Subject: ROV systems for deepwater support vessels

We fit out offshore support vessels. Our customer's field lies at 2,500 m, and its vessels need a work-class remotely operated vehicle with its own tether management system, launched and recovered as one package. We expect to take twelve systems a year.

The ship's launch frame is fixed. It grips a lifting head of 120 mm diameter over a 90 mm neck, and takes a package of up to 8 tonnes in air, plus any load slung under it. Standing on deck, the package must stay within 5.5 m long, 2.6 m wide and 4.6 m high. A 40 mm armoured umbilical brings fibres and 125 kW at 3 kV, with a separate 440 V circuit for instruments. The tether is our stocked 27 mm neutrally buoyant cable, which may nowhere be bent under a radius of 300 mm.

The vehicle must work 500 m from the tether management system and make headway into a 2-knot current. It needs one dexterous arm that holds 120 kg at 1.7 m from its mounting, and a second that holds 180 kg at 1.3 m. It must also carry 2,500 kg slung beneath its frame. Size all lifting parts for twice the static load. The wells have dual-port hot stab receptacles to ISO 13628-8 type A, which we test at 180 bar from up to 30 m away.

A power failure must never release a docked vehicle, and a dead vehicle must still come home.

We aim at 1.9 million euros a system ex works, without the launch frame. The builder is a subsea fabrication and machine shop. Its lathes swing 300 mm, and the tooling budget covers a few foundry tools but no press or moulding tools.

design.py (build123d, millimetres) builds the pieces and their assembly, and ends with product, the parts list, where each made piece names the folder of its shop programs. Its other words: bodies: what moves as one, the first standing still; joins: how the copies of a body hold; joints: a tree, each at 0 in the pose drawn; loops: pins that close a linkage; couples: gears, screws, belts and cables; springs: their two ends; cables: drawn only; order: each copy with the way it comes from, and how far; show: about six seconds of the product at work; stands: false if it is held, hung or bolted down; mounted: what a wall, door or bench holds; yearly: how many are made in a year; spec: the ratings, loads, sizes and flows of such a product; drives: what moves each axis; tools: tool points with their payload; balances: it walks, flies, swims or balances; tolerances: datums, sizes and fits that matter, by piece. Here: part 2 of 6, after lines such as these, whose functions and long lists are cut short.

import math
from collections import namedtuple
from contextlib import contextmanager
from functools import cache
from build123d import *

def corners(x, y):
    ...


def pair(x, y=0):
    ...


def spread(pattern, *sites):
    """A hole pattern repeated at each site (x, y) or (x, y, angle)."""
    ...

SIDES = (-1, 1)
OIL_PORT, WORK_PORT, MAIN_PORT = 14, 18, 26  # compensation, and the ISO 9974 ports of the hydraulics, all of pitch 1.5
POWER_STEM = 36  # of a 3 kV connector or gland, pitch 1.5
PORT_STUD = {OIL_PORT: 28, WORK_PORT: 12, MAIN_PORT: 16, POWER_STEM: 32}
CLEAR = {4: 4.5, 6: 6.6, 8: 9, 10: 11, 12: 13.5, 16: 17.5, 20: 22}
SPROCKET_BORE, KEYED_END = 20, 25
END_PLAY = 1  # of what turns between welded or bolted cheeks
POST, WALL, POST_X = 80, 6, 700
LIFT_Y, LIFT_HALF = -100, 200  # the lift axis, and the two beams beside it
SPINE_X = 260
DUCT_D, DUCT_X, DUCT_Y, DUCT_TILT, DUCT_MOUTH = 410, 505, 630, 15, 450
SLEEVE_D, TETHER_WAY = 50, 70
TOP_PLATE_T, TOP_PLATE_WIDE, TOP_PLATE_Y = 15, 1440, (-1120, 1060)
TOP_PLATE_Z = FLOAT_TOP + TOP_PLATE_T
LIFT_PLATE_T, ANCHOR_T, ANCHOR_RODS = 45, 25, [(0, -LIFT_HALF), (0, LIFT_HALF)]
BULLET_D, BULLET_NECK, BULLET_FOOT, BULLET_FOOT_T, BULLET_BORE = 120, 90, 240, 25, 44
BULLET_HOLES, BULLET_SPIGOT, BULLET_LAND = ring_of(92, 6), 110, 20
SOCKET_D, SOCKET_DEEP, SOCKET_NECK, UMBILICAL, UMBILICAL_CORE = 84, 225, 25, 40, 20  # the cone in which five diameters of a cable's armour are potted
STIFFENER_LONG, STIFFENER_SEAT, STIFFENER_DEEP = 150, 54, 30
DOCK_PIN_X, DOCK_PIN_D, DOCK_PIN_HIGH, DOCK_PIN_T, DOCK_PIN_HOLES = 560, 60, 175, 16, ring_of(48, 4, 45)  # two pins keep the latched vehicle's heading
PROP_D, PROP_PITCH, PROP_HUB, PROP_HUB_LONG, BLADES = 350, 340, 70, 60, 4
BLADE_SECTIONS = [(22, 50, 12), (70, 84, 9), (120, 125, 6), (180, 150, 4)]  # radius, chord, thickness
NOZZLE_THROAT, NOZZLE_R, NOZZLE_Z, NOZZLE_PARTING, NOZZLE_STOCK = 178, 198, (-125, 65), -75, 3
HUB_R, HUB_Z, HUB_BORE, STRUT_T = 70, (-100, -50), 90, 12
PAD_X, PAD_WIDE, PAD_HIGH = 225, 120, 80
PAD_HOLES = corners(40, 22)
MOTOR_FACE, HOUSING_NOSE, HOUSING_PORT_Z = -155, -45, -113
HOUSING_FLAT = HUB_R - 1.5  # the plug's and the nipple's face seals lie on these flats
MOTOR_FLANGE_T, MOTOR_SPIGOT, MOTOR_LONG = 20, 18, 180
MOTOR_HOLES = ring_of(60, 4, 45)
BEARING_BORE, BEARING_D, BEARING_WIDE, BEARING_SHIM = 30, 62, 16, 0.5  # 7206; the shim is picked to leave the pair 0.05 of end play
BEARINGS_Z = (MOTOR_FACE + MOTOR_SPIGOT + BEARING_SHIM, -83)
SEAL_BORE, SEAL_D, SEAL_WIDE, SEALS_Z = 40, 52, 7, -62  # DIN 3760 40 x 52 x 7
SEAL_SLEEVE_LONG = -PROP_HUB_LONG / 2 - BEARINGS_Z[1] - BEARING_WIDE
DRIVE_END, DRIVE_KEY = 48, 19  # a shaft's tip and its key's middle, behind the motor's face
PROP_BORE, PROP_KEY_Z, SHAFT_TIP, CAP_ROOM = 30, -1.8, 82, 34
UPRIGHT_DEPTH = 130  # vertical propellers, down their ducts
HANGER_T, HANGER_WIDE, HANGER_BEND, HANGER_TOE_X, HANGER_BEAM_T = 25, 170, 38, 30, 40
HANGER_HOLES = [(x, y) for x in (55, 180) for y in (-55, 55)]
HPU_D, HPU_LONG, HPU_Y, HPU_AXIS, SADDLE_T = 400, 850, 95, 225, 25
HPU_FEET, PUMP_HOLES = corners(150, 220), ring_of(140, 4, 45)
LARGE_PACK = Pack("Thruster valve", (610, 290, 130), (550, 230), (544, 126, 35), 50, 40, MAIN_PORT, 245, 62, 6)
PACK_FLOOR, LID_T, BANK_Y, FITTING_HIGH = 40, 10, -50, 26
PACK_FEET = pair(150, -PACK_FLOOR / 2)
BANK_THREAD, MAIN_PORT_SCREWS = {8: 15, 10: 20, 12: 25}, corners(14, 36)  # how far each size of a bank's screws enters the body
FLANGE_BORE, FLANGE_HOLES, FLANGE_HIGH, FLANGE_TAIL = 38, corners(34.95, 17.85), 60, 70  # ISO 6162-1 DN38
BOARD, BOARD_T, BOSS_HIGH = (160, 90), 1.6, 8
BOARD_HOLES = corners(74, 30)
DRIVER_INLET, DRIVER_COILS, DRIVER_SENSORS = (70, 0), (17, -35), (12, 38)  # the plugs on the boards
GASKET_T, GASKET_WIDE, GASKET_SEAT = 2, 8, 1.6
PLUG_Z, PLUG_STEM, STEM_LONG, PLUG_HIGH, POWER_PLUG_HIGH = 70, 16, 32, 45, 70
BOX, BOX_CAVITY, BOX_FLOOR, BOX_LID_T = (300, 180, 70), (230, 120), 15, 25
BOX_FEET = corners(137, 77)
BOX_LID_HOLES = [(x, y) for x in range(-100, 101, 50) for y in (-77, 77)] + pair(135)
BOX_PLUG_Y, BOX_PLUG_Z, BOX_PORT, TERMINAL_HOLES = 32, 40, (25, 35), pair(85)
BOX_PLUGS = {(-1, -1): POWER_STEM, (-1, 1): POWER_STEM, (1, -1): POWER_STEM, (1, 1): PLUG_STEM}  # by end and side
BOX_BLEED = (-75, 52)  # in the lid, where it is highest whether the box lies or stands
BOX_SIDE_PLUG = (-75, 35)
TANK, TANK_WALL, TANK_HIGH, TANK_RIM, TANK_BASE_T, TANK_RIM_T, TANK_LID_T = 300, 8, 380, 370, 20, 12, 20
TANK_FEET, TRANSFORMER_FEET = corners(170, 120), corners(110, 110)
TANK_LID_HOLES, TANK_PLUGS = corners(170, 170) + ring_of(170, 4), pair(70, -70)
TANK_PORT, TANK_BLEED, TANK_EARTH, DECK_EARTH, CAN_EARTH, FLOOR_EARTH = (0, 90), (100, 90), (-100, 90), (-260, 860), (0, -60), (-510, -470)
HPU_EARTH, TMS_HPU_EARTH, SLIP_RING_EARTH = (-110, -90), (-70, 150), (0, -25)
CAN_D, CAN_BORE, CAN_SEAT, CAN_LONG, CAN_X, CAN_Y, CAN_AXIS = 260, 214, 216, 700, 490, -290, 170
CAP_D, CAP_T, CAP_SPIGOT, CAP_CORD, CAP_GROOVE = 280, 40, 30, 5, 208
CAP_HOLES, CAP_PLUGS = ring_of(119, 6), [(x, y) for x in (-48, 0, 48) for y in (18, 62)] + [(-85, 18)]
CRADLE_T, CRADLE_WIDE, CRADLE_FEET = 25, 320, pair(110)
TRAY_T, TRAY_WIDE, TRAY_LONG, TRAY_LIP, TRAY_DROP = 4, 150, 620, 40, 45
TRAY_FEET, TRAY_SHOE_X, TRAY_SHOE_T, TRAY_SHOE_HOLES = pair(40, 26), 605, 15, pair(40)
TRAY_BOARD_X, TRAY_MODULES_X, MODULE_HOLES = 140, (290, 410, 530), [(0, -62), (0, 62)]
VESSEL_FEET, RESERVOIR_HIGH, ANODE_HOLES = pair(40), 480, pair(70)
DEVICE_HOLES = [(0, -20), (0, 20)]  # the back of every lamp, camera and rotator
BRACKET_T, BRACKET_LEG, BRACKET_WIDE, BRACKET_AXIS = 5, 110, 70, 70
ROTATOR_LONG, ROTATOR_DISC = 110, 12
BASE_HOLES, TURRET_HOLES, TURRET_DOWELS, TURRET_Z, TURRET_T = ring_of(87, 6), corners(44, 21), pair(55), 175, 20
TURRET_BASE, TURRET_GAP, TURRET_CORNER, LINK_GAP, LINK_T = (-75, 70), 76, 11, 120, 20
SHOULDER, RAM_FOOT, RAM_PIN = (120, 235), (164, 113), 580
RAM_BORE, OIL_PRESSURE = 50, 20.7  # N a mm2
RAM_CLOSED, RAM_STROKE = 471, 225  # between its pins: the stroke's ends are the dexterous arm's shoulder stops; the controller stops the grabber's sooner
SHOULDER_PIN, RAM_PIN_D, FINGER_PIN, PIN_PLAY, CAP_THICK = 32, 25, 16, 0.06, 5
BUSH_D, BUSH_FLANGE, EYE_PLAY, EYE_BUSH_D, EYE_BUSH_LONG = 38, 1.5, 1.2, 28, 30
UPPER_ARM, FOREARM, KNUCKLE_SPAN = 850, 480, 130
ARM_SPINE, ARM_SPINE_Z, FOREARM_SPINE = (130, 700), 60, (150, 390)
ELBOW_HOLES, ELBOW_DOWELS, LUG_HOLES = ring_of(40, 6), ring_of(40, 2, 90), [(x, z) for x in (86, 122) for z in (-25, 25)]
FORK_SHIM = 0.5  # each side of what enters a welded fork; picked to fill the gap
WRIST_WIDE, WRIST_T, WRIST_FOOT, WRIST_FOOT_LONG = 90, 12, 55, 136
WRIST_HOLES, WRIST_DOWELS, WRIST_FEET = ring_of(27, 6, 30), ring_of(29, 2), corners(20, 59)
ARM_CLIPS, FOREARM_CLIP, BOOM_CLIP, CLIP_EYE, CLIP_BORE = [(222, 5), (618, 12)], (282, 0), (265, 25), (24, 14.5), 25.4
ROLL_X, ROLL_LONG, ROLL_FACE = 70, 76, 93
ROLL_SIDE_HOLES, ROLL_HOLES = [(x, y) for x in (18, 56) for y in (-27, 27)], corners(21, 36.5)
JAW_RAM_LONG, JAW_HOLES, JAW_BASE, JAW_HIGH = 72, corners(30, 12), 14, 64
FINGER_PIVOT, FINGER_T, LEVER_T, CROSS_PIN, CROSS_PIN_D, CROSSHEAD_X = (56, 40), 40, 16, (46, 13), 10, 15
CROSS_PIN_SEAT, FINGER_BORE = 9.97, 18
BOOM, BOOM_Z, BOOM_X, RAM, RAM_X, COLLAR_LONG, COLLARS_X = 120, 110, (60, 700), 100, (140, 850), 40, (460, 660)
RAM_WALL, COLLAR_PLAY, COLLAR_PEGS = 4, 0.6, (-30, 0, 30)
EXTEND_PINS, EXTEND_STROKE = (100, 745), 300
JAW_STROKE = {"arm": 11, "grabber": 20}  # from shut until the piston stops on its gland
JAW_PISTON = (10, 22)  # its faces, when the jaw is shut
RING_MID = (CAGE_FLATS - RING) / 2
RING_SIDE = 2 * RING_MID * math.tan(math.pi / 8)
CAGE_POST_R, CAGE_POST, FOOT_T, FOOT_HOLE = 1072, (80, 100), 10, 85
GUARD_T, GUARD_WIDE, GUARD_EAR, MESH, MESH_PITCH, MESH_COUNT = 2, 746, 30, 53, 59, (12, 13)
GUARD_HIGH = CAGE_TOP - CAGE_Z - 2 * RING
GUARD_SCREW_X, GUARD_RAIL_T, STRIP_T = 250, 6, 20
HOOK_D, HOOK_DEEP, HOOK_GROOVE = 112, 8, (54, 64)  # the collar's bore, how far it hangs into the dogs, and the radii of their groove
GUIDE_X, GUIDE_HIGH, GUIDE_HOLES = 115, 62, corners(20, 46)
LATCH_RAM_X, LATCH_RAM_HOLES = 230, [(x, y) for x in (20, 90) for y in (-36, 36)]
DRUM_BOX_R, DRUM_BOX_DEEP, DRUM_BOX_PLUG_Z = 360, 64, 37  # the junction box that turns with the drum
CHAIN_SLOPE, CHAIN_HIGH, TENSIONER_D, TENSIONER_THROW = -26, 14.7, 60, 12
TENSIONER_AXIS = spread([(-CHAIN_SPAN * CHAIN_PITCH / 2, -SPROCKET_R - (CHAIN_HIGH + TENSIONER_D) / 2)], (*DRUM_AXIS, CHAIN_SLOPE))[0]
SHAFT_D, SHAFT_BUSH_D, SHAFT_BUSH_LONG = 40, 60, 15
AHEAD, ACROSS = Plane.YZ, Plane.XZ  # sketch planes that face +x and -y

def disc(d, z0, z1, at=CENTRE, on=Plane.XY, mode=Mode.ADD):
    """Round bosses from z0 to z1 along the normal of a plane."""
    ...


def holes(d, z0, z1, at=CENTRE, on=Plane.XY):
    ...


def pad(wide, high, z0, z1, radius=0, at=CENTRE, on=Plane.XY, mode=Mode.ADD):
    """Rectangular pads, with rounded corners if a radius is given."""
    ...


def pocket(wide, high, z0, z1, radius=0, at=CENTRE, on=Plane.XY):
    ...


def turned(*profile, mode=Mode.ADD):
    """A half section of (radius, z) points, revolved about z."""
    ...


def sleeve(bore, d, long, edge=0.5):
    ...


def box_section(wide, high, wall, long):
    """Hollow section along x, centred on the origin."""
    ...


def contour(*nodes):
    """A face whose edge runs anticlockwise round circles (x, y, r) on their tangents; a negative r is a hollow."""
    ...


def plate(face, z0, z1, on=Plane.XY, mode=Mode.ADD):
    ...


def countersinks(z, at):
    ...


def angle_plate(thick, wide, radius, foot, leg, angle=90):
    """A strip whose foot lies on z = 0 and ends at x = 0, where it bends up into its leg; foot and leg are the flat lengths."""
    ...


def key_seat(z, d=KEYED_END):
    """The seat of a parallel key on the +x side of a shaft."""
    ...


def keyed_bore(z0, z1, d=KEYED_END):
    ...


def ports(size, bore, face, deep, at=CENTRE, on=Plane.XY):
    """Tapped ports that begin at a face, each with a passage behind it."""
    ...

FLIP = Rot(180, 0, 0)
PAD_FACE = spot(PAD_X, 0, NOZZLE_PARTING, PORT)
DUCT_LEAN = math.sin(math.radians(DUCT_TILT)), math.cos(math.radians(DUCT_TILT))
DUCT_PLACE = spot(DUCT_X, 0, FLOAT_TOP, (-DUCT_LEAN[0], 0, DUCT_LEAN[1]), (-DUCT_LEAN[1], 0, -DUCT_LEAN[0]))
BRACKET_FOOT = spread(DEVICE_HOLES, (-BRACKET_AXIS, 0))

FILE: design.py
def make_docking_pin():
    r = DOCK_PIN_D / 2
    with BuildPart() as pin:
        turned((0, 0), (62, 0), (62, DOCK_PIN_T), (r + 4, DOCK_PIN_T), (r, DOCK_PIN_T + 4), (r, DOCK_PIN_HIGH - 40), (10, DOCK_PIN_HIGH), (0, DOCK_PIN_HIGH))
        holes(CLEAR[10], 0, DOCK_PIN_T, DOCK_PIN_HOLES)
    return pin.part


def make_lift_plate():
    with BuildPart() as lift:
        pad(2 * SPINE_X + 100, 2 * LIFT_HALF + 100, 0, LIFT_PLATE_T, 50)
        holes(TETHER_WAY, 0, LIFT_PLATE_T)
        holes(CLEAR[20], 0, LIFT_PLATE_T, corners(SPINE_X, LIFT_HALF))
        holes(20, 0, LIFT_PLATE_T, BULLET_HOLES)
    return lift.part


def make_rod_anchor():  # spreads two lift rods' pull to both webs of their beams; between the beams a sling goes round it
    with BuildPart() as anchor:
        pad(POST, 2 * LIFT_HALF + POST + 20, 0, ANCHOR_T, 20)
        fillet(anchor.faces().filter_by(Plane.XY).edges(), 8)
        holes(20, 0, ANCHOR_T, ANCHOR_RODS)
    return anchor.part


def make_bullet(kind):
    r, neck, bore, seat = BULLET_D / 2, BULLET_NECK / 2, BULLET_BORE / 2, STIFFENER_SEAT / 2
    latch, high, head = kind.shoulder, kind.shoulder + kind.head, kind.head_d / 2
    with BuildPart() as bullet:
        turned((SOCKET_D / 2, 0), (BULLET_SPIGOT / 2 - 7, 0), (BULLET_SPIGOT / 2, 7), (BULLET_SPIGOT / 2, BULLET_FOOT_T), (r, BULLET_FOOT_T), (r, latch - 60), (neck, latch - 60), (neck, latch),
               (head, latch), (head, latch + BULLET_LAND), (bore + 10, high), (seat + 1, high), (seat, high - 1),
               (seat, high - STIFFENER_DEEP), (bore, high - STIFFENER_DEEP), (bore, SOCKET_DEEP))
    return bullet.part


def make_bullet_collar():  # its skirt hangs behind the dogs' teeth, so that no ram can draw a dog that carries the vehicle
    bore, r = HOOK_D / 2 + 0.1, BULLET_D / 2
    with BuildPart() as collar:
        turned((bore + 1.5, -HOOK_DEEP), (r - 1, -HOOK_DEEP), (r, 1 - HOOK_DEEP), (r, BULLET_LAND - 7), (bore + 0.5, BULLET_LAND), (bore, BULLET_LAND), (bore, 1.5 - HOOK_DEEP))
    return collar.part


def make_termination(cable_d, core_d):
    with BuildPart() as cone:
        turned((0, 0), (SOCKET_D / 2, 0), (BULLET_BORE / 2, SOCKET_DEEP), (0, SOCKET_DEEP))
        holes(core_d + 0.2, 0, SOCKET_DEEP)
        holes(cable_d + 0.2, SOCKET_DEEP - SOCKET_NECK, SOCKET_DEEP)
    return cone.part


def make_stiffener(cable_d):  # spreads the cable's bend where it leaves its bullet
    bore, spigot = cable_d / 2 + 0.1, STIFFENER_SEAT / 2 - 0.1
    with BuildPart() as stiffener:
        turned((bore, -STIFFENER_DEEP), (spigot, -STIFFENER_DEEP), (spigot, 0), (31, 0), (bore + 2, STIFFENER_LONG), (bore, STIFFENER_LONG))
    return stiffener.part


def make_bullet_foot():
    with BuildPart() as foot:
        disc(BULLET_FOOT, 0, BULLET_FOOT_T)
        holes(BULLET_SPIGOT + 1, 0, BULLET_FOOT_T)
        holes(CLEAR[20], 0, BULLET_FOOT_T, BULLET_HOLES)
    return foot.part


# ---------------------------------------------------------------- thruster


@cache
def nozzle_casting():
    """Nozzle, struts, hub and pedestal in one, drafted from the throat, with stock on the hub and the pad."""
    (inlet, outlet), parting, (back, front), stock = NOZZLE_Z, NOZZLE_PARTING, HUB_Z, NOZZLE_STOCK
    with BuildPart() as casting:
        with BuildSketch(Plane.XZ):
            with BuildLine():
                Polyline((NOZZLE_THROAT, parting), (NOZZLE_THROAT + 3, outlet), (NOZZLE_THROAT + 11, outlet), (NOZZLE_R, parting), (NOZZLE_R - 1, inlet), (NOZZLE_R - 9, inlet))
                ThreePointArc((NOZZLE_R - 9, inlet), (NOZZLE_THROAT + 3.5, (inlet + parting) / 2), (NOZZLE_THROAT, parting))
            make_face()
        revolve(axis=Axis.Z)
        core = HUB_BORE / 2 - stock
        turned((core, back - stock), (HUB_R - 1, back - stock), (HUB_R, parting), (HUB_R - 1, front), (core, front), (core - 1, parting))
        for angle in (0, 120, 240):
            strut = contour((0, parting - 19, 4), (0, parting, STRUT_T / 2), (0, parting + 19, 4), (-0.01, parting, STRUT_T / 2))
            plate(strut, HUB_R - 8, NOZZLE_THROAT + 12, AHEAD.rotated((0, 0, angle)))
        with BuildSketch(Plane.XY.offset(parting)) as pedestal:
            with Locations(((NOZZLE_THROAT + PAD_X + stock) / 2, 0)):
                RectangleRounded(PAD_X + stock - NOZZLE_THROAT, PAD_WIDE, 6)
            Circle(NOZZLE_R - 7, mode=Mode.SUBTRACT)
        extrude(amount=PAD_HIGH / 2, both=True, taper=1.5)
        fillet(casting.edges(Select.NEW), 3)
    return casting.part


def make_thruster_nozzle():
    with BuildPart() as nozzle:
        add(nozzle_casting())
        holes(2 * HUB_R + 1, HUB_Z[0] - 10, HUB_Z[0])
        holes(HUB_BORE, *HUB_Z)
        holes(8, HUB_Z[0], HUB_Z[0] + 30, MOTOR_HOLES)
        pocket(2 * PAD_WIDE, 2 * PAD_HIGH, 0, 10, on=Plane(PAD_FACE))
        holes(10, -28, 0, PAD_HOLES, Plane(PAD_FACE))
    return nozzle.part


def make_bearing_housing():
    seat, body, floor = BEARING_D / 2 - 0.01, HUB_BORE / 2 - 0.03, BEARINGS_Z[1] + BEARING_WIDE
    with BuildPart() as housing:
        turned((seat + 1, MOTOR_FACE), (HUB_R - 1, MOTOR_FACE), (HUB_R, MOTOR_FACE + 1), (HUB_R, HUB_Z[0]), (body, HUB_Z[0]), (body, HOUSING_NOSE - 4), (body - 4, HOUSING_NOSE),
               (SEAL_D / 2 + 1, HOUSING_NOSE), (SEAL_D / 2, HOUSING_NOSE - 2), (SEAL_D / 2, SEALS_Z), (24, SEALS_Z), (24, floor), (seat, floor), (seat, MOTOR_FACE + 2))
        for side in (AHEAD, AHEAD.rotated((0, 0, 180))):  # filled from below, bled from above
            pocket(HUB_R, HUB_Z[0] - MOTOR_FACE, -HUB_R, -HOUSING_FLAT, at=[(0, (HUB_Z[0] + MOTOR_FACE) / 2)], on=side)
            ports(OIL_PORT, 6, -HOUSING_FLAT, 45, [(0, HOUSING_PORT_Z)], side)
        holes(CLEAR[8], MOTOR_FACE, HUB_Z[0], MOTOR_HOLES)
    return housing.part


def make_propeller_shaft():
    end, seat, collar, hub = KEYED_END / 2 - 0.01, BEARING_BORE / 2, BEARINGS_Z[0], PROP_HUB_LONG / 2
    tail = MOTOR_FACE - DRIVE_END
    with BuildPart() as shaft:
        turned((0, tail), (end - 1, tail), (end, tail + 1), (end, collar - 6), (18, collar - 6), (18, collar), (seat, collar), (seat, hub - 3), (seat - 1, hub - 2),
               (10, hub - 2), (10, SHAFT_TIP - 1.5), (8.5, SHAFT_TIP), (0, SHAFT_TIP))
        key_seat(MOTOR_FACE - DRIVE_KEY)
        key_seat(PROP_KEY_Z, PROP_BORE)
    return shaft.part


def make_bearing_spacer():
    with BuildPart() as spacer:
        sleeve(BEARING_BORE + 0.1, 37, BEARINGS_Z[1] - BEARINGS_Z[0] - BEARING_WIDE)
    return spacer.part


def make_seal_sleeve(stock=0):  # ground and plated for the seals' lips; sealed to the shaft with retaining compound
    bore, r, end = BEARING_BORE / 2 + 0.025, (SEAL_BORE + stock) / 2, SEAL_BORE / 2 - 1
    lead_in = 3 * (r - end)
    with BuildPart() as ring:
        turned((bore + 0.5, 0), (end, 0), (r, lead_in), (r, SEAL_SLEEVE_LONG - lead_in), (end, SEAL_SLEEVE_LONG), (bore + 0.5, SEAL_SLEEVE_LONG), (bore, SEAL_SLEEVE_LONG - 0.5), (bore, 0.5))
    return ring.part


def blade_sections(shape):
    """One section at each station of the blade on +x; shape gives it from the chord's half and the thickness."""
    for radius, chord, thick in BLADE_SECTIONS:
        slope = math.atan2(PROP_PITCH, 2 * math.pi * radius)
        yield AHEAD.offset(radius) * shape(Vector(math.cos(slope), math.sin(slope)) * chord / 2, thick)


def blade_foil(half, thick):
    land, back = Vector(0, 1.5), Vector(-half.Y, half.X).normalized() * thick / 2
    return Wire([Edge.make_three_point_arc(-half - land, -back, half - land), Edge.make_line(half - land, half + land),
                 Edge.make_three_point_arc(half + land, back, -half + land), Edge.make_line(-half + land, -half - land)])


@cache
def propeller_casting():
    with BuildPart() as casting:
        with PolarLocations(0, BLADES):
            add(Solid.make_loft(list(blade_sections(blade_foil))))
        disc(PROP_D, -PROP_HUB_LONG, PROP_HUB_LONG, mode=Mode.INTERSECT)
        disc(PROP_HUB, -PROP_HUB_LONG / 2, PROP_HUB_LONG / 2)
        fillet(casting.edges(Select.NEW), 3)
    return casting.part


def make_propeller():
    with BuildPart() as propeller:
        add(propeller_casting())
        keyed_bore(-PROP_HUB_LONG / 2, PROP_HUB_LONG / 2, PROP_BORE)
    return propeller.part


def make_propeller_cap():
    r = PROP_HUB / 2 - 1
    with BuildPart() as cap:
        turned((23, 0), (r, 0), (r, 29), (27, 56), (12, 72), (0, 72), (0, CAP_ROOM), (23, CAP_ROOM))
        holes(20, CAP_ROOM, CAP_ROOM + 28)
        for z in (-r, r - 7):
            holes(6, z, z + 7, [(0, 12)], AHEAD)  # for a hook spanner
    return cap.part


def make_motor_case():
    spigot, groove = BEARING_D / 2 - 0.05, BEARING_D / 2 - 2.3
    with BuildPart() as case:
        turned((24, MOTOR_SPIGOT), (spigot, MOTOR_SPIGOT), (spigot, 10), (groove, 10), (groove, 6), (spigot, 6), (spigot, 0), (HUB_R, 0), (HUB_R, -MOTOR_FLANGE_T),
               (50, -MOTOR_FLANGE_T), (50, 50 - MOTOR_LONG), (44, 40 - MOTOR_LONG), (0, 40 - MOTOR_LONG), (0, -80.1), (30.05, -80.1), (30.05, -49.9), (20.05, -49.9), (20.05, 0), (24, 0))
        pad(70, 76, -MOTOR_LONG, 45 - MOTOR_LONG, 10)  # port block
        holes(CLEAR[8], -MOTOR_FLANGE_T, 0, MOTOR_HOLES)
    return case.part


def make_motor_rotor():
    with BuildPart() as rotor:
        disc(60, -80, -50)
        disc(40, -50, 10)
        keyed_bore(-DRIVE_END - 2 * END_PLAY, 10)
    return rotor.part


HANGER_LEG = 305
HANGER_BEND_X = DUCT_X - TOP_PLATE_T * math.tan(math.radians(DUCT_TILT)) - (PAD_X + HANGER_T) / DUCT_LEAN[1] - HANGER_BEND * math.tan(math.radians(45 - DUCT_TILT / 2))
HANGER_PLACE = Pos(HANGER_BEND_X, 0, TOP_PLATE_Z + HANGER_T) * FLIP
UPRIGHT_PLACE = DUCT_PLACE * Pos(0, 0, -UPRIGHT_DEPTH)


def make_thruster_hanger():
    with BuildPart() as hanger:
        angle_plate(HANGER_T, HANGER_WIDE, HANGER_BEND, HANGER_BEND_X - HANGER_TOE_X, HANGER_LEG, 90 - DUCT_TILT)
        holes(CLEAR[12], 0, HANGER_T, spread(HANGER_HOLES, (-HANGER_BEND_X, 0)))
        holes(CLEAR[10], 0, HANGER_T, PAD_HOLES, Plane(HANGER_PLACE.inverse() * UPRIGHT_PLACE * PAD_FACE))
    return hanger.part


# ---------------------------------------------------------------- power unit and vessels


HPU_ENDS = ACROSS.shift_origin((0, 0, HPU_AXIS))


def make_power_unit_motor():
    with BuildPart() as motor:
        disc(HPU_D - 30, -HPU_LONG / 2, HPU_LONG / 2, on=HPU_ENDS)
        for z in range(-HPU_LONG // 2, HPU_LONG // 2, 100):
            disc(HPU_D, z, z + 50, on=HPU_ENDS)
        pad(360, 70, 0, 110, 10, [(0, y) for x, y in HPU_FEET[1:3]])
        holes(16, 0, 35, HPU_FEET)
        holes(12, HPU_LONG / 2 - 30, HPU_LONG / 2, PUMP_HOLES, HPU_ENDS)
        holes(8, -HPU_LONG / 2, 15 - HPU_LONG / 2, [HPU_EARTH], HPU_ENDS)
    return motor.part


def make_motor_saddle():
    with BuildPart() as saddle:
        pad(380, 70, 0, SADDLE_T, 15)
        holes(CLEAR[16] + 0.5, 0, SADDLE_T, pair(HPU_FEET[0][0]))
    return saddle.part


def make_tandem_pump():  # sold close-coupled to its motor: shafts and coupling are inside the pair
    with BuildPart() as pump:
        disc(320, 0, 25)
        pad(170, 210, 25, 240, 45)
        disc(130, 240, 270)
        pad(140, 170, 270, 400, 35)
        pad(60, 50, 90, 210, 8, [(0, 125)])  # regulator
        holes(CLEAR[12], 0, 25, PUMP_HOLES)
    return pump.part


def vessel(d, high, stem):
    """An upright canister with a tapped base, banded ends and a stem on top."""
    r = d / 2
    turned((0, 0), (r, 0), (r, 40), (r - 5, 40), (r - 5, high - stem - 30), (r, high - stem - 30), (r, high - stem - 6), (r - 6, high - stem), (14, high - stem), (14, high), (0, high))
    holes(10, 0, 28, VESSEL_FEET)


def make_compensator():
    with BuildPart() as compensator:
        vessel(140, 360, 50)
    return compensator.part


def make_reservoir():
    with BuildPart() as reservoir:
        vessel(220, RESERVOIR_HIGH, 40)
    return reservoir.part


def make_oil_filter():
    with BuildPart() as oil_filter:
        vessel(110, 320, 20)
    return oil_filter.part


def make_trim_weight():
    with BuildPart() as weight:
        pad(280, 90, 0, 90, 12)
        holes(10, 0, 28, VESSEL_FEET)
    return weight.part


def make_anode():
    with BuildPart() as anode:
        pad(200, 60, 0, 30, 25)
        holes(CLEAR[10], 0, 30, ANODE_HOLES)
    return anode.part


# ---------------------------------------------------------------- oil-filled housings


def gasket(cavity):
    pad(cavity[0] + 2 * GASKET_WIDE - 1, cavity[1] + 2 * GASKET_WIDE - 1, 0, GASKET_T, 14.5 + GASKET_WIDE)
    pocket(*cavity, 0, GASKET_T, 15)


def sealed_cavity(cavity, floor, top):
    """A cavity with a rebate in which the lid squeezes its gasket by a fifth."""
    pocket(*cavity, floor, top, 15)
    pocket(cavity[0] + 2 * GASKET_WIDE, cavity[1] + 2 * GASKET_WIDE, top - GASKET_SEAT, top, 15 + GASKET_WIDE)


def stations(pack):
    return [((k - 3.5) * pack.pitch, BANK_Y) for k in range(8)]


def work_ports(pack):
    return [(x, y + side * pack.gap / 2) for x, y in stations(pack) for side in SIDES]


def main_ports(pack):
    return pair(pack.main_x, BANK_Y)


def bank_holes(pack):
    """By size of screw. The large bank has a pair each side of every station and four round each main port, so that 207 bar takes under half their preload."""
    rows = lambda steps: [(k * pack.pitch, BANK_Y + side * (pack.bank[1] / 2 - 9)) for k in steps for side in SIDES]
    if pack is LARGE_PACK:
        return {10: rows(range(-4, 5)), 12: spread(MAIN_PORT_SCREWS, *main_ports(pack))}
    return {8: rows((-4, -1.5, 1.5, 4))}


def lid_holes(pack):
    x, y = (size / 2 - 12 for size in pack.size[:2])
    return [(round(x * (2 * k / (pack.lid_screws - 1) - 1)), side * y) for k in range(pack.lid_screws) for side in SIDES] + pair(x)


def pack_plugs(pack):
    """Supply and bus, then the sensors."""
    return [(pack.board_y, PLUG_Z), (pack.board_y + DRIVER_SENSORS[1], PLUG_Z)]


def make_valve_body(pack):
    long, high, deep = pack.size
    bosses = spread(BOARD_HOLES, (0, pack.board_y))
    with BuildPart() as body:
        pad(long, high, 0, deep, 12)
        sealed_cavity(pack.cavity, PACK_FLOOR, deep)
        disc(12, PACK_FLOOR, PACK_FLOOR + BOSS_HIGH, bosses)
        holes(4, PACK_FLOOR - 6, PACK_FLOOR + BOSS_HIGH, bosses)
        for size, points in bank_holes(pack).items():
            holes(size, PACK_FLOOR - BANK_THREAD[size] - 7, PACK_FLOOR, points)
        ports(pack.port, 19 if pack is LARGE_PACK else 12, 0, PACK_FLOOR, work_ports(pack))
        if pack is LARGE_PACK:
            holes(FLANGE_BORE, 0, PACK_FLOOR, main_ports(pack))
            holes(12, 0, 27, spread(FLANGE_HOLES, *main_ports(pack)))
        else:
            ports(MAIN_PORT, 19, 0, PACK_FLOOR, main_ports(pack))
        holes(OIL_PORT, -long / 2, -pack.cavity[0] / 2, [(pack.board_y, PLUG_Z)], AHEAD)
        holes(OIL_PORT, -high / 2, -pack.cavity[1] / 2, [(0, PLUG_Z)], ACROSS)  # the bleed, on top as the pack stands
        holes(6, deep - 20, deep, lid_holes(pack))
        holes(10, high / 2 - 28, high / 2, [(x, -y) for x, y in PACK_FEET], ACROSS)
        holes(PLUG_STEM, pack.cavity[0] / 2 - 10, long / 2, pack_plugs(pack), AHEAD)
    return body.part


def make_valve_lid(pack):
    with BuildPart() as lid:
        pad(*pack.size[:2], 0, LID_T, 12)
        holes(CLEAR[6], 0, LID_T, lid_holes(pack))
    return lid.part


def make_valve_gasket(pack):
    with BuildPart() as seal:
        gasket(pack.cavity)
    return seal.part


def make_valve_bank(pack):
    (long, wide, thick), coil = pack.bank, pack.pitch - 8
    with BuildPart() as bank:
        pad(long, wide, 0, thick, 14, [(0, BANK_Y)])
        pad(coil + 2, coil - 2, thick, thick + coil + 6, 3, stations(pack))
        disc(coil, -BANK_Y - wide / 2 + 18, -BANK_Y + wide / 2 - 18, [(x, thick + coil / 2 + 5) for x, y in stations(pack)], ACROSS)  # a coil at each end
        for size, points in bank_holes(pack).items():
            holes(CLEAR[size], 0, thick, points)
    return bank.part


def make_flange_elbow():
    middle = FLANGE_HIGH / 2
    with BuildPart() as elbow:
        pad(94, 83, 0, FLANGE_HIGH, 8)
        disc(48, -FLANGE_TAIL, 0, [(0, middle)], ACROSS)
        holes(FLANGE_BORE, 0, middle + FLANGE_BORE / 2 + 2)
        holes(FLANGE_BORE - 2, -FLANGE_TAIL, 0, [(0, middle)], ACROSS)
        holes(CLEAR[12], 0, FLANGE_HIGH, FLANGE_HOLES)
    return elbow.part


def make_board():
    with BuildPart() as board:
        pad(*BOARD, 0, BOARD_T)
        holes(4.3, 0, BOARD_T, BOARD_HOLES)
    return board.part


def terminal_box(deep):
    pad(*BOX[:2], 0, deep, 8)
    sealed_cavity(BOX_CAVITY, BOX_FLOOR, deep)
    holes(CLEAR[8], 0, deep, BOX_FEET)
    holes(6, deep - 20, deep, BOX_LID_HOLES)
    holes(4, BOX_FLOOR - 12, BOX_FLOOR, TERMINAL_HOLES)


def end_port(stem, end, at):
    holes(stem, *sorted((end * BOX[0] / 2, end * (BOX_CAVITY[0] / 2 - 10))), [at], AHEAD)


def make_junction_box():
    with BuildPart() as box:
        terminal_box(BOX[2])
        for (end, side), stem in BOX_PLUGS.items():
            end_port(stem, end, (side * BOX_PLUG_Y, BOX_PLUG_Z))
        for size, at in ((OIL_PORT, BOX_PORT), (PLUG_STEM, BOX_SIDE_PLUG)):
            holes(size, -BOX[1] / 2, -BOX_CAVITY[1] / 2, [at], ACROSS)
    return box.part


def make_drum_box():  # in it the tether's cores and fibres are joined to the slip ring's
    with BuildPart() as box:
        terminal_box(DRUM_BOX_DEEP)
        for end in SIDES:
            end_port(POWER_STEM, end, (-BOX_PLUG_Y, DRUM_BOX_PLUG_Z))
    return box.part


def make_junction_lid(thick=BOX_LID_T):
    with BuildPart() as lid:
        pad(*BOX[:2], 0, thick)
        holes(64, 0, thick, corners(BOX[0] / 2, BOX[1] / 2))
        holes(CLEAR[6], 0, thick, BOX_LID_HOLES)
        holes(OIL_PORT, 0, thick, [BOX_BLEED])
    return lid.part


def make_junction_gasket():
    with BuildPart() as seal:
        gasket(BOX_CAVITY)
    return seal.part


def make_terminal_rail():
    with BuildPart() as rail:
        pad(190, 50, 0, 8, 4)
        pad(8, 44, 8, 34, 2, [(x, 0) for x in range(-66, 67, 12)])
        holes(CLEAR[4], 0, 8, TERMINAL_HOLES)
    return rail.part


def make_connector(stem, flats, sleeve_d, tail_d, high):
    with BuildPart() as connector:
        disc(stem, -STEM_LONG, 0)
        with BuildSketch():
            RegularPolygon(flats / 2, 6, major_radius=False)
        extrude(amount=10)
        turned((0, 10), (sleeve_d / 2, 10), (sleeve_d / 2, high - 13), (tail_d / 2, high), (0, high))
    return connector.part


def make_fitting(size, flats, bore):
    with BuildPart() as fitting:
        disc(size, -PORT_STUD[size], FITTING_HIGH)
        with BuildSketch():
            RegularPolygon(flats / 2, 6, major_radius=False)
        extrude(amount=10)
        holes(bore, -PORT_STUD[size], FITTING_HIGH)
    return fitting.part


def make_plug(size, long, socket):
    with BuildPart() as plug:
        disc(size, -long, 0)
        disc(size + 5, 0, 4)
        with BuildSketch(Plane.XY.offset(4)):
            RegularPolygon(socket / 2, 6, major_radius=False)
        extrude(amount=-7.5, mode=Mode.SUBTRACT)
    return plug.part


def make_earth_lug():
    with BuildPart() as lug:
        plate(contour((0, 0, 7.5), (15, 0, 3)), 0, 1)
        disc(5.6, 13.7, 21, [(0, 2.8)], AHEAD)
        holes(8.4, 0, 1)
    return lug.part


TANK_CAVITY = (TANK - 2 * TANK_WALL - 10,) * 2


def make_tank_base():
    with BuildPart() as base:
        pad(TANK_RIM, TANK_RIM, 0, TANK_BASE_T, 15)
        holes(10, 0, TANK_BASE_T, TANK_FEET)
        holes(8, TANK_BASE_T - 16, TANK_BASE_T, TRANSFORMER_FEET)
    return base.part


def make_tank_wall():
    with BuildPart() as wall:
        box_section(TANK, TANK, TANK_WALL, TANK_HIGH)
    return wall.part


def make_tank_rim():
    with BuildPart() as rim:
        pad(TANK_RIM, TANK_RIM, 0, TANK_RIM_T, 15)
        sealed_cavity(TANK_CAVITY, 0, TANK_RIM_T)
        holes(6, 0, TANK_RIM_T, TANK_LID_HOLES)
    return rim.part


def make_tank_lid():
    with BuildPart() as lid:
        pad(TANK_RIM, TANK_RIM, 0, TANK_LID_T, 15)
        holes(CLEAR[6], 0, TANK_LID_T, TANK_LID_HOLES)
        holes(POWER_STEM, 0, TANK_LID_T, TANK_PLUGS[:1])
        holes(PLUG_STEM, 0, TANK_LID_T, TANK_PLUGS[1:])
        holes(OIL_PORT, 0, TANK_LID_T, [TANK_PORT, TANK_BLEED])
        holes(8, TANK_LID_T - 15, TANK_LID_T, [TANK_EARTH])
    return lid.part


def make_tank_gasket():
    with BuildPart() as seal:
        gasket(TANK_CAVITY)
    return seal.part


def make_transformer():
    with BuildPart() as transformer:
        pad(250, 250, 0, 10, 10)
        pad(90, 240, 10, 330)
        pad(180, 115, 70, 270, 35, [(0, -62), (0, 62)])
        holes(CLEAR[8], 0, 10, TRANSFORMER_FEET)
    return transformer.part


# ---------------------------------------------------------------- electronics can


def make_can_tube():
    r, seat, end = CAN_D / 2, CAN_SEAT / 2, CAN_LONG / 2
    mouth = [(CAN_BORE / 2, end - CAP_SPIGOT - 4), (seat, end - CAP_SPIGOT - 4), (seat, end - 4), (seat + 1.5, end), (r, end)]
    with BuildPart() as can:
        turned(*mouth, *[(radius, -z) for radius, z in mouth[::-1]])
        holes(8, end - 24, end, CAP_HOLES)
        holes(8, -end, 24 - end, CAP_HOLES)
    return can.part


def can_cap():
    spigot = CAN_SEAT / 2 - 0.04
    turned((0, -CAP_SPIGOT), (spigot - 1, -CAP_SPIGOT), (spigot, 2 - CAP_SPIGOT), (spigot, -18), (CAP_GROOVE / 2, -18), (CAP_GROOVE / 2, -12), (spigot, -12), (spigot, 0),
           (CAP_D / 2, 0), (CAP_D / 2, CAP_T - 2), (CAP_D / 2 - 2, CAP_T), (0, CAP_T))
    holes(CLEAR[8], 0, CAP_T, CAP_HOLES)


def make_can_cap():
    with BuildPart() as cap:
        can_cap()
        holes(6, CAP_T - 18, CAP_T, spread(DEVICE_HOLES, (0, BRACKET_AXIS - CAN_AXIS, 90)))  # for the bracket that keeps the can from rolling
    return cap.part


def make_can_connector_cap():
    with BuildPart() as cap:
        can_cap()
        holes(PLUG_STEM, -CAP_SPIGOT, CAP_T, CAP_PLUGS)
        holes(6, -CAP_SPIGOT, 18 - CAP_SPIGOT, spread(TRAY_FEET, (0, -TRAY_DROP)))
        holes(8, CAP_T - 15, CAP_T, [CAN_EARTH])
    return cap.part


def make_can_cradle():
    with BuildPart() as cradle:
        plate(contour((-CRADLE_WIDE / 2, -CAN_AXIS, 0), (CRADLE_WIDE / 2, -CAN_AXIS, 0), (0, 0, CRADLE_WIDE / 2)), -CRADLE_T / 2, CRADLE_T / 2)
        holes(CAN_D + 0.4, -CRADLE_T / 2, CRADLE_T / 2)
        holes(10, CAN_AXIS - 30, CAN_AXIS, CRADLE_FEET, ACROSS)
    return cradle.part


TRAY_BEND = 3 * TRAY_T  # from the start of the bend to the lip's outer face


def make_can_tray():
    with BuildPart() as tray:
        angle_plate(TRAY_T, TRAY_WIDE, TRAY_BEND - TRAY_T, TRAY_LONG, TRAY_LIP - TRAY_BEND)
        holes(CLEAR[6], TRAY_BEND - TRAY_T, TRAY_BEND, TRAY_FEET, AHEAD)
        holes(4, 0, TRAY_T, spread(BOARD_HOLES, (-TRAY_BOARD_X, 0)) + spread(MODULE_HOLES, *[(-x, 0) for x in TRAY_MODULES_X]))
        holes(CLEAR[4], 0, TRAY_T, spread(TRAY_SHOE_HOLES, (-TRAY_SHOE_X, 0, 90)))
    return tray.part

def make_tray_shoe():  # carries the tray's far end on the bore
    with BuildPart() as shoe:
        disc(CAN_BORE - 0.6, -TRAY_SHOE_T / 2, TRAY_SHOE_T / 2, [(0, TRAY_DROP)])
        pad(TRAY_WIDE, CAN_BORE, -TRAY_SHOE_T, TRAY_SHOE_T, at=[(0, -CAN_BORE / 2)], mode=Mode.INTERSECT)
        holes(4, 0, 16, TRAY_SHOE_HOLES, ACROSS)
    return shoe.part


def make_module():
    with BuildPart() as module:
        pad(100, 140, 0, 4, 4)
        pad(100, 108, 4, 70, 4)
        holes(CLEAR[4], 0, 4, MODULE_HOLES)
    return module.part


def make_board_spacer():
    with BuildPart() as spacer:
        sleeve(4.3, 8, BOSS_HIGH, 0.2)
    return spacer.part


# ---------------------------------------------------------------- lamps and cameras


def make_lamp():
    with BuildPart() as lamp:
        turned((0, 0), (35, 0), (35, 55), (46, 70), (46, 120), (50, 120), (50, 150), (42, 150), (42, 144), (0, 144))
        holes(6, 0, 16, DEVICE_HOLES)
    return lamp.part


def make_camera():
    with BuildPart() as camera:
        turned((0, 0), (40, 0), (40, 140), (45, 140), (45, 180), (38, 180), (26, 168), (0, 168))
        holes(6, 0, 16, DEVICE_HOLES)
    return camera.part


def make_sonar():
    with BuildPart() as sonar:
        disc(70, 0, 90)
        disc(90, 90, 170)
        fillet(sonar.edges().sort_by(Axis.Z)[-1], 25)
        holes(6, 0, 16, DEVICE_HOLES)
    return sonar.part


def make_depth_sensor():  # the sea reaches its diaphragm through the hole in its top
    with BuildPart() as sensor:
        turned((0, 0), (30, 0), (30, 80), (14, 95), (14, 110), (3, 110), (3, 90), (0, 90))
        holes(6, 0, 16, DEVICE_HOLES)
    return sensor.part


def make_altimeter():
    with BuildPart() as altimeter:
        turned((0, 0), (30, 0), (30, 65), (36, 70), (36, 90), (0, 90))
        holes(6, 0, 16, DEVICE_HOLES)
    return altimeter.part


def make_rotator_case():
    with BuildPart() as case:
        turned((0, 0), (43, 0), (45, 2), (45, ROTATOR_LONG - 3), (42, ROTATOR_LONG - 0.3), (15.05, ROTATOR_LONG - 0.3), (15.05, 50), (0, 50))
        holes(6, 0, 16, DEVICE_HOLES)
    return case.part


def make_rotator_output():
    with BuildPart() as output:
        disc(30, 50.2, ROTATOR_LONG)
        disc(64, ROTATOR_LONG, ROTATOR_LONG + ROTATOR_DISC)
        holes(6, ROTATOR_LONG, ROTATOR_LONG + ROTATOR_DISC, DEVICE_HOLES)
    return output.part


BRACKET_BEND = 2.5 * BRACKET_T  # from the start of the bend to the other leg's outer face


def make_angle_bracket():
    with BuildPart() as bracket:
        angle_plate(BRACKET_T, BRACKET_WIDE, BRACKET_BEND - BRACKET_T, BRACKET_LEG - BRACKET_BEND, BRACKET_LEG - BRACKET_BEND)
        holes(CLEAR[6], 0, BRACKET_T, spread(BRACKET_FOOT, (BRACKET_BEND, 0)))
        holes(CLEAR[6], BRACKET_BEND - BRACKET_T, BRACKET_BEND, spread(DEVICE_HOLES, (0, BRACKET_AXIS, 90)), AHEAD)
    return bracket.part


# ---------------------------------------------------------------- manipulators: x along the link, hinges about y


def pivot_pin(d, grip):
    """A headed pin whose far end takes a cap and a screw."""
    r = (d - PIN_PLAY) / 2
    turned((0, 6), (d / 2 + 4, 6), (d / 2 + 5, 5), (d / 2 + 5, 0), (r, 0), (r, 1 - grip), (r - 1, -grip), (0, -grip))
    holes(8, -grip, 24 - grip)


def pin_cap(d):
    sleeve(CLEAR[8], d + 10, CAP_THICK)


def make_shoulder_pin():
    with BuildPart() as pin:
        pivot_pin(SHOULDER_PIN, LINK_GAP + 2 * LINK_T)
    return pin.part


def make_link_pin():
    with BuildPart() as pin:
        pivot_pin(RAM_PIN_D, LINK_GAP + 2 * LINK_T)
    return pin.part


def make_turret_pin():
    with BuildPart() as pin:
        pivot_pin(RAM_PIN_D, TURRET_GAP + 2 * TURRET_T)
    return pin.part


def make_short_pin():
    with BuildPart() as pin:
        pivot_pin(RAM_PIN_D, RAM)
    return pin.part


def make_finger_pin():
    with BuildPart() as pin:
        pivot_pin(FINGER_PIN, JAW_HIGH)
    return pin.part


def make_large_cap():
    with BuildPart() as cap:
        pin_cap(SHAFT_D)
    return cap.part


def make_pin_cap():
    with BuildPart() as cap:
        pin_cap(RAM_PIN_D)
    return cap.part


def make_small_cap():
    with BuildPart() as cap:
        pin_cap(FINGER_PIN)
    return cap.part


def make_azimuth_case():
    with BuildPart() as case:
        turned((0, 0), (100, 0), (100, 20), (75, 20), (75, 120), (72, 123), (72, 146), (68, 150), (30.05, 150), (30.05, 40), (0, 40))
        holes(CLEAR[10], 0, 20, BASE_HOLES)
    return case.part


def make_azimuth_output():
    with BuildPart() as output:
        disc(60, 40.2, 150.3)
        disc(130, 150.3, TURRET_Z)
        holes(16, TURRET_Z - 22, TURRET_Z, TURRET_HOLES)
        holes(12, TURRET_Z - 21, TURRET_Z, TURRET_DOWELS)
    return output.part


TURRET_SIDE = ACROSS.shift_origin((0, 0, -TURRET_Z))


def make_turret():  # base and both cheeks are milled from one billet
    half, (back, front) = TURRET_GAP / 2 + TURRET_T, TURRET_BASE
    with BuildPart() as turret:
        plate(contour((back + 10, TURRET_Z + 10, 10), (front, TURRET_Z - 12, -12), (103, 140, 20), (*RAM_FOOT, 30), (*SHOULDER, 42), (back + 10, 205, 10)), -half, half, TURRET_SIDE)
        pocket(600, TURRET_GAP, TURRET_T, TURRET_Z)
        pocket(300, TURRET_GAP, -TURRET_Z, TURRET_Z, TURRET_CORNER, [(front + 150, 0)])
        holes(BUSH_D, -half, half, [SHOULDER], TURRET_SIDE)
        holes(RAM_PIN_D, -half, half, [RAM_FOOT], TURRET_SIDE)
        holes(CLEAR[16], 0, TURRET_T, TURRET_HOLES)
        holes(12, 0, TURRET_T, TURRET_DOWELS)
        holes(24, 0, TURRET_T)
    return turret.part


def make_pivot_bush():
    with BuildPart() as bush:
        disc(BUSH_D + 0.05, -TURRET_T, 0)
        disc(52, 0, BUSH_FLANGE)
        holes(SHOULDER_PIN + 0.02, -TURRET_T, BUSH_FLANGE)
    return bush.part


def cylinder_barrel(bore, rod, long, eye_wide, eye=RAM_PIN_D + 0.04, rear_ports=False):
    """A double-acting cylinder's barrel along x, with a cross tube on the origin."""
    disc(bore + 10, 30, long, on=AHEAD)
    disc(30, 0, 30, on=AHEAD)
    disc(42, -eye_wide / 2, eye_wide / 2, on=ACROSS)
    if rear_ports:  # both ports look backward from a block on the cap, and a pipe feeds the rod's end
        pad(36, 84, 24, 48, 6, on=AHEAD)
        disc(10, 48, long - 70, [(0, bore / 2 + 11)], AHEAD)
        disc(16, 0, bore / 2 + 18, [(long - 70, 0)])
    else:
        disc(22, -bore / 2 - 12, 0, [(70, 0), (long - 70, 0)])  # ports, G3/8
    holes(bore, 50, long - 55, on=AHEAD)
    holes(rod + 0.1, 50, long, on=AHEAD)
    holes(eye, -eye_wide / 2, eye_wide / 2, on=ACROSS)


def cylinder_rod(bore, rod, closed, eye_wide, eye=RAM_PIN_D + 0.04):
    """Its piston and rod, with a cross tube on the origin."""
    disc(bore - 0.1, 55 - closed, 95 - closed, on=AHEAD)
    disc(rod, 95 - closed, 0, on=AHEAD)
    disc(42, -eye_wide / 2, eye_wide / 2, on=ACROSS)
    holes(eye, -eye_wide / 2, eye_wide / 2, on=ACROSS)


RAM_LONG = RAM_STROKE + 145  # with cap, piston and gland


def make_shoulder_barrel():
    with BuildPart() as barrel:
        cylinder_barrel(RAM_BORE, 30, RAM_LONG, TURRET_GAP - EYE_PLAY, EYE_BUSH_D)
    return barrel.part


def make_shoulder_rod():
    with BuildPart() as rod:
        cylinder_rod(RAM_BORE, 30, RAM_CLOSED + 5, LINK_GAP - EYE_PLAY, EYE_BUSH_D)
    return rod.part


def arm_plate():
    plate(contour((0, 0, 45), (200, -245, -200), (RAM_PIN, -15, 60), (UPPER_ARM, 0, 62), (ARM_SPINE[1], 48, 40), (ARM_SPINE[0], 48, 40)), 0, LINK_T)
    for x0, x1, low in ((95, 205, -18), (240, 360, -22), (395, 520, -32), (640, 760, -32)):
        plate(contour((x0, low, 10), (x1, low - 4, 10), (x1 - 12, 48, 10), (x0 + 12, 48, 10)), LINK_T / 2, LINK_T, mode=Mode.SUBTRACT)
    holes(SHOULDER_PIN, 0, LINK_T)
    holes(RAM_PIN_D, 0, LINK_T, [(RAM_PIN, 0)])
    holes(CLEAR[10], 0, LINK_T, spread(ELBOW_HOLES, (UPPER_ARM, 0)))
    holes(10, 0, LINK_T, spread(ELBOW_DOWELS, (UPPER_ARM, 0)))
    holes(6, 0, LINK_T, ARM_CLIPS)


def make_right_arm_plate():
    with BuildPart() as side:
        arm_plate()
    return side.part


def make_left_arm_plate():
    with BuildPart() as side:
        arm_plate()
        mirror(about=Plane.XY, mode=Mode.REPLACE)
    return side.part


def make_arm_spine():
    with BuildPart() as spine:
        box_section(LINK_GAP, 40, 4, ARM_SPINE[1] - ARM_SPINE[0])
    return spine.part


def straddle_output(shaft, d, half, inner, size, pattern, dowels):
    """A vane actuator's shaft, with a tapped and dowelled flange at each end, which a chamfer leads into its fork."""
    disc(shaft, -half, half, on=ACROSS)
    for z0, z1 in ((-half, -inner), (inner, half)):
        disc(d, z0, z1, on=ACROSS)
        holes(size, z0, z1, pattern + dowels, ACROSS)


def break_rims(part, d, half):
    chamfer(part.edges().filter_by(GeomType.CIRCLE).filter_by(lambda e: abs(e.radius - d / 2) < 0.01 and abs(abs(e.arc_center.Y) - half) < 0.01), 1)


def make_flange_shim(d, size, pattern, dowels):
    with BuildPart() as shim:
        disc(d - 2, 0, FORK_SHIM)
        holes(CLEAR[size], 0, FORK_SHIM, pattern + dowels)
    return shim.part


def make_elbow_shim():
    return make_flange_shim(110, 10, ELBOW_HOLES, ELBOW_DOWELS)


def make_wrist_shim():
    return make_flange_shim(76, 8, WRIST_HOLES, WRIST_DOWELS)


def make_lug_shim():
    with BuildPart() as shim:
        pad(66, 78, 0, FORK_SHIM, 6, [(104, 0)])
        holes(CLEAR[10], 0, FORK_SHIM, LUG_HOLES)
    return shim.part


def make_hose_clip(bore=CLIP_BORE):
    y, z = CLIP_EYE
    with BuildPart() as clip:
        pad(16, y + 8, 0, 2, at=[(0, (y - 8) / 2)])
        disc(2 * z, -8, 8, [(y, z + 0.2)], AHEAD)
        holes(bore, -8, 8, [(y, z + 0.2)], AHEAD)
        holes(CLEAR[6], 0, 2)
    return clip.part


ELBOW_HALF, WRIST_HALF = LINK_GAP / 2 - FORK_SHIM, WRIST_WIDE / 2 - FORK_SHIM


def make_elbow_case():
    with BuildPart() as case:
        disc(130, -43.7, 43.7, on=ACROSS)
        pad(80, 86, -43.7, 43.7, at=[(60, 0)], on=ACROSS)
        pad(80, 86, -WRIST_HALF, WRIST_HALF, 6, [(100, 0)], ACROSS)
        holes(40.1, -44, 44, on=ACROSS)
        holes(10, 21, WRIST_HALF, LUG_HOLES, ACROSS)
        holes(10, -WRIST_HALF, -21, LUG_HOLES, ACROSS)
    return case.part


def make_elbow_output():
    with BuildPart() as output:
        straddle_output(40, 110, ELBOW_HALF, 44, 10, ELBOW_HOLES, ELBOW_DOWELS)
        break_rims(output, 110, ELBOW_HALF)
    return output.part


def make_forearm_plate():
    with BuildPart() as side:
        plate(contour((78, -43, 12), (FOREARM, 0, 46), (78, 43, 12)), 0, WRIST_T)
        pocket(115, 50, WRIST_T / 2, WRIST_T, 12, [(215, 0), (350, 0)])
        countersinks(WRIST_T, LUG_HOLES)
        holes(CLEAR[8], 0, WRIST_T, spread(WRIST_HOLES, (FOREARM, 0)))
        holes(8, 0, WRIST_T, spread(WRIST_DOWELS, (FOREARM, 0)))
        holes(6, 0, WRIST_T, [FOREARM_CLIP])
    return side.part


def make_forearm_spine():
    with BuildPart() as spine:
        box_section(WRIST_WIDE, 80, 5, FOREARM_SPINE[1] - FOREARM_SPINE[0])
    return spine.part


def make_wrist_case():
    with BuildPart() as case:
        disc(100, -30.7, 30.7, on=ACROSS)
        pad(60, 60, 0, WRIST_FOOT, on=AHEAD)
        pad(60, WRIST_FOOT_LONG, WRIST_FOOT - WRIST_T, WRIST_FOOT, 10, on=AHEAD)
        holes(30.1, -31, 31, on=ACROSS)
        holes(CLEAR[10], WRIST_FOOT - WRIST_T, WRIST_FOOT, WRIST_FEET, AHEAD)
    return case.part


def make_wrist_output():
    with BuildPart() as output:
        straddle_output(30, 76, WRIST_HALF, 31, 8, WRIST_HOLES, WRIST_DOWELS)
        break_rims(output, 76, WRIST_HALF)
    return output.part


def make_wrist_knuckle():
    thick = KNUCKLE_SPAN - 2 * WRIST_FOOT
    with BuildPart() as knuckle:
        disc(148, 0, thick)
        holes(10, 0, thick, WRIST_FEET + spread(WRIST_FEET, (0, 0, 90)))
        holes(16, 0, thick, corners(34, 34))  # hose ways
    return knuckle.part


def make_wrist_yoke():
    end = ROLL_X + ROLL_LONG - 14
    with BuildPart() as yoke:
        plate(contour((0, 0, 42), (end, -30, 12), (end, 30, 12)), 0, WRIST_T)
        holes(CLEAR[8], 0, WRIST_T, WRIST_HOLES + spread(ROLL_SIDE_HOLES, (ROLL_X, 0)))
        holes(8, 0, WRIST_T, WRIST_DOWELS)
    return yoke.part


def make_roll_case():
    with BuildPart() as case:
        pad(WRIST_WIDE, WRIST_WIDE, 0, ROLL_LONG, 12, on=AHEAD)
        holes(40.1, 20, ROLL_LONG, on=AHEAD)
        holes(8, 27, WRIST_WIDE / 2, ROLL_SIDE_HOLES)
        holes(8, -WRIST_WIDE / 2, -27, ROLL_SIDE_HOLES)
    return case.part


def make_roll_output():
    with BuildPart() as output:
        disc(40, 20.2, ROLL_LONG + 1, on=AHEAD)
        disc(100, ROLL_LONG + 1, ROLL_FACE, on=AHEAD)
        holes(8, ROLL_LONG + 1, ROLL_FACE, ROLL_HOLES, AHEAD)
    return output.part


def make_jaw_barrel(arm):
    with BuildPart() as barrel:
        disc(100, 0, 12, on=AHEAD)
        disc(54, 12, JAW_RAM_LONG, on=AHEAD)
        pad(80, 56, JAW_RAM_LONG - 14, JAW_RAM_LONG, 8, on=AHEAD)
        holes(40, 8, JAW_PISTON[1] + JAW_STROKE[arm], on=AHEAD)
        holes(20.1, 8, JAW_RAM_LONG, on=AHEAD)
        holes(CLEAR[8], 0, 12, ROLL_HOLES, AHEAD)
        holes(8, JAW_RAM_LONG - 14, JAW_RAM_LONG, JAW_HOLES, AHEAD)
    return barrel.part


def make_jaw_rod():
    shoulder = JAW_RAM_LONG + CROSSHEAD_X
    with BuildPart() as rod:
        disc(39.9, *JAW_PISTON, on=AHEAD)
        disc(20, JAW_PISTON[1], shoulder, on=AHEAD)
        disc(12, shoulder, shoulder + 11.5, on=AHEAD)
        with BuildSketch(AHEAD.offset(shoulder + 11.5)):  # a key in this socket turns the rod into the crosshead, before the fingers go in
            RegularPolygon(3, 6, major_radius=False)
        extrude(amount=-5, mode=Mode.SUBTRACT)
    return rod.part


CROSS_PINS = [(CROSS_PIN[0], side * CROSS_PIN[1]) for side in SIDES]
FINGER_PIVOTS = [(FINGER_PIVOT[0], side * FINGER_PIVOT[1]) for side in SIDES]
LEVER = Vector(CROSS_PIN) - Vector(FINGER_PIVOT)


def make_jaw_body():
    with BuildPart() as body:
        plate(contour((4, -38, 4), (*FINGER_PIVOTS[0], 18), (*FINGER_PIVOTS[1], 18), (4, 38, 4)), -JAW_HIGH / 2, JAW_HIGH / 2)
        pocket(140, FINGER_T + 0.4, JAW_BASE, 80, on=AHEAD)
        holes(21, 0, JAW_BASE, on=AHEAD)
        holes(CLEAR[8], 0, JAW_BASE, JAW_HOLES, AHEAD)
        holes(FINGER_PIN, -JAW_HIGH / 2, JAW_HIGH / 2, FINGER_PIVOTS)
        holes(CROSS_PIN_D + 1, -JAW_HIGH / 2, JAW_HIGH / 2, CROSS_PINS)  # the cross pins are pressed in through these
    return body.part


def make_crosshead():
    with BuildPart() as head:
        pad(40, 44, -18, 18, 3, [(CROSSHEAD_X + 20, 0)])
        pocket(50, LEVER_T + 0.4, CROSSHEAD_X + 12, 60, on=AHEAD)
        holes(12, CROSSHEAD_X, CROSSHEAD_X + 12, on=AHEAD)
        holes(CROSS_PIN_SEAT, -18, 18, CROSS_PINS)
    return head.part


def finger(long):
    """About its pivot, shut; the lever's slot takes a pin of the crosshead."""
    # Titanium, on a composite bush
    face = 6.1 - FINGER_PIVOT[1]
    blade = [(38, -25, -10), (0.55 * long, face, 6), (long - 6, face, 6), (long / 2, long / 25, 14)]
    plate(contour((0, 0, 15), *blade), -FINGER_T / 2, FINGER_T / 2)
    plate(contour((0, 0, 15), (LEVER.X, LEVER.Y, 11), (16, -23, -8), *blade), -LEVER_T / 2, LEVER_T / 2)
    holes(FINGER_BORE, -FINGER_T / 2, FINGER_T / 2)
    with BuildSketch() as slot:
        SlotCenterPoint(LEVER * 0.97, LEVER * 1.03, CROSS_PIN_D + 0.1)
    extrude(slot.sketch, LEVER_T / 2, both=True, mode=Mode.SUBTRACT)


def make_arm_finger():
    with BuildPart() as jaw:
        finger(125)
    return jaw.part


def make_grabber_finger():
    with BuildPart() as jaw:
        finger(200)
    return jaw.part


def make_boom_plate():
    with BuildPart() as side:
        plate(contour((0, 0, 45), (RAM_PIN, 0, 45), (640, BOOM_Z + 20, 30), (95, BOOM_Z + 20, 30)), 0, LINK_T)
        pocket(115, 90, 0, LINK_T, 20, [(x, 25) for x in (195, 335, 475)])
        holes(SHOULDER_PIN, 0, LINK_T)
        holes(RAM_PIN_D, 0, LINK_T, [(RAM_PIN, 0), (EXTEND_PINS[0], BOOM_Z)])
        holes(6, 0, LINK_T, [BOOM_CLIP])
    return side.part


def make_boom_tube():
    with BuildPart() as boom:
        box_section(BOOM, BOOM, WALL, BOOM_X[1] - BOOM_X[0])
        holes(RAM_PIN_D + 1, -BOOM / 2, BOOM / 2, [(EXTEND_PINS[0] - sum(BOOM_X) / 2, 0)], ACROSS)
        holes(6, -BOOM / 2, BOOM / 2, [(x + COLLAR_LONG / 2 - sum(BOOM_X) / 2, y) for x in COLLARS_X for y in COLLAR_PEGS])
    return boom.part


def make_boom_collar():  # the tips of six screws peg it in the tube
    outside = BOOM - 2 * WALL - COLLAR_PLAY
    with BuildPart() as collar:
        pad(outside, outside, 0, COLLAR_LONG, 3)
        pocket(RAM + COLLAR_PLAY, RAM + COLLAR_PLAY, 0, COLLAR_LONG, RAM_WALL + COLLAR_PLAY / 2)
        holes(6.1, -BOOM, BOOM, [(x, COLLAR_LONG / 2) for x in COLLAR_PEGS], ACROSS)
    return collar.part


def make_boom_ram():
    middle = sum(RAM_X) / 2
    with BuildPart() as ram:
        box_section(RAM, RAM, RAM_WALL, RAM_X[1] - RAM_X[0])
        holes(RAM_PIN_D, -RAM / 2, RAM / 2, [(EXTEND_PINS[1] - middle, 0)], ACROSS)
        holes(CLEAR[8], -RAM / 2, RAM / 2, spread(ROLL_SIDE_HOLES, (RAM_X[1] - ROLL_LONG - middle, 0)))
        holes(25, -RAM / 2, RAM_WALL - RAM / 2, [(RAM_X[1] - ROLL_LONG / 2 - middle, 0)], ACROSS)  # the hoses reach the roll motor's case here
    return ram.part


def make_roll_shim():  # fills what the ram's raw bore leaves round the roll motor
    with BuildPart() as shim:
        pad(ROLL_LONG - 2, 74, 0, (RAM - WRIST_WIDE) / 2 - RAM_WALL, 3, [(ROLL_LONG / 2 - 1, 0)])
        holes(CLEAR[8], 0, RAM_WALL, ROLL_SIDE_HOLES)
    return shim.part


def make_extend_barrel():
    with BuildPart() as barrel:
        cylinder_barrel(40, 25, 460, BOOM - 2 * WALL - EYE_PLAY, rear_ports=True)
    return barrel.part


def make_extend_rod():
    with BuildPart() as rod:
        cylinder_rod(40, 25, EXTEND_PINS[1] - EXTEND_PINS[0], RAM - 2 * RAM_WALL - EYE_PLAY)
    return rod.part


# ---------------------------------------------------------------- TMS cage: welded steel core, bolted posts and guards

POST_FOOT_HOLES = spread([(RING_MID, RING_SIDE / 2 - FOOT_HOLE)], (-CAGE_POST_R, 0, -22.5)) + spread([(RING_MID, FOOT_HOLE - RING_SIDE / 2)], (-CAGE_POST_R, 0, 22.5))
GUARD_HOLES = corners(GUARD_SCREW_X, (GUARD_HIGH + GUARD_EAR) / 2)
MESH_HOLES = [((column - (MESH_COUNT[0] - 1) / 2) * MESH_PITCH, half * ((row + 0.5) * MESH_PITCH + GUARD_EAR / 2)) for half in SIDES for row in range(MESH_COUNT[1]) for column in range(MESH_COUNT[0])]
TENSIONER_SCREW = spread([(TENSIONER_THROW, 0)], (*TENSIONER_AXIS, CHAIN_SLOPE))[0]
LATCH_HOLES = spread(GUIDE_HOLES, (GUIDE_X, 0)) + spread(LATCH_RAM_HOLES, (LATCH_RAM_X, 0))
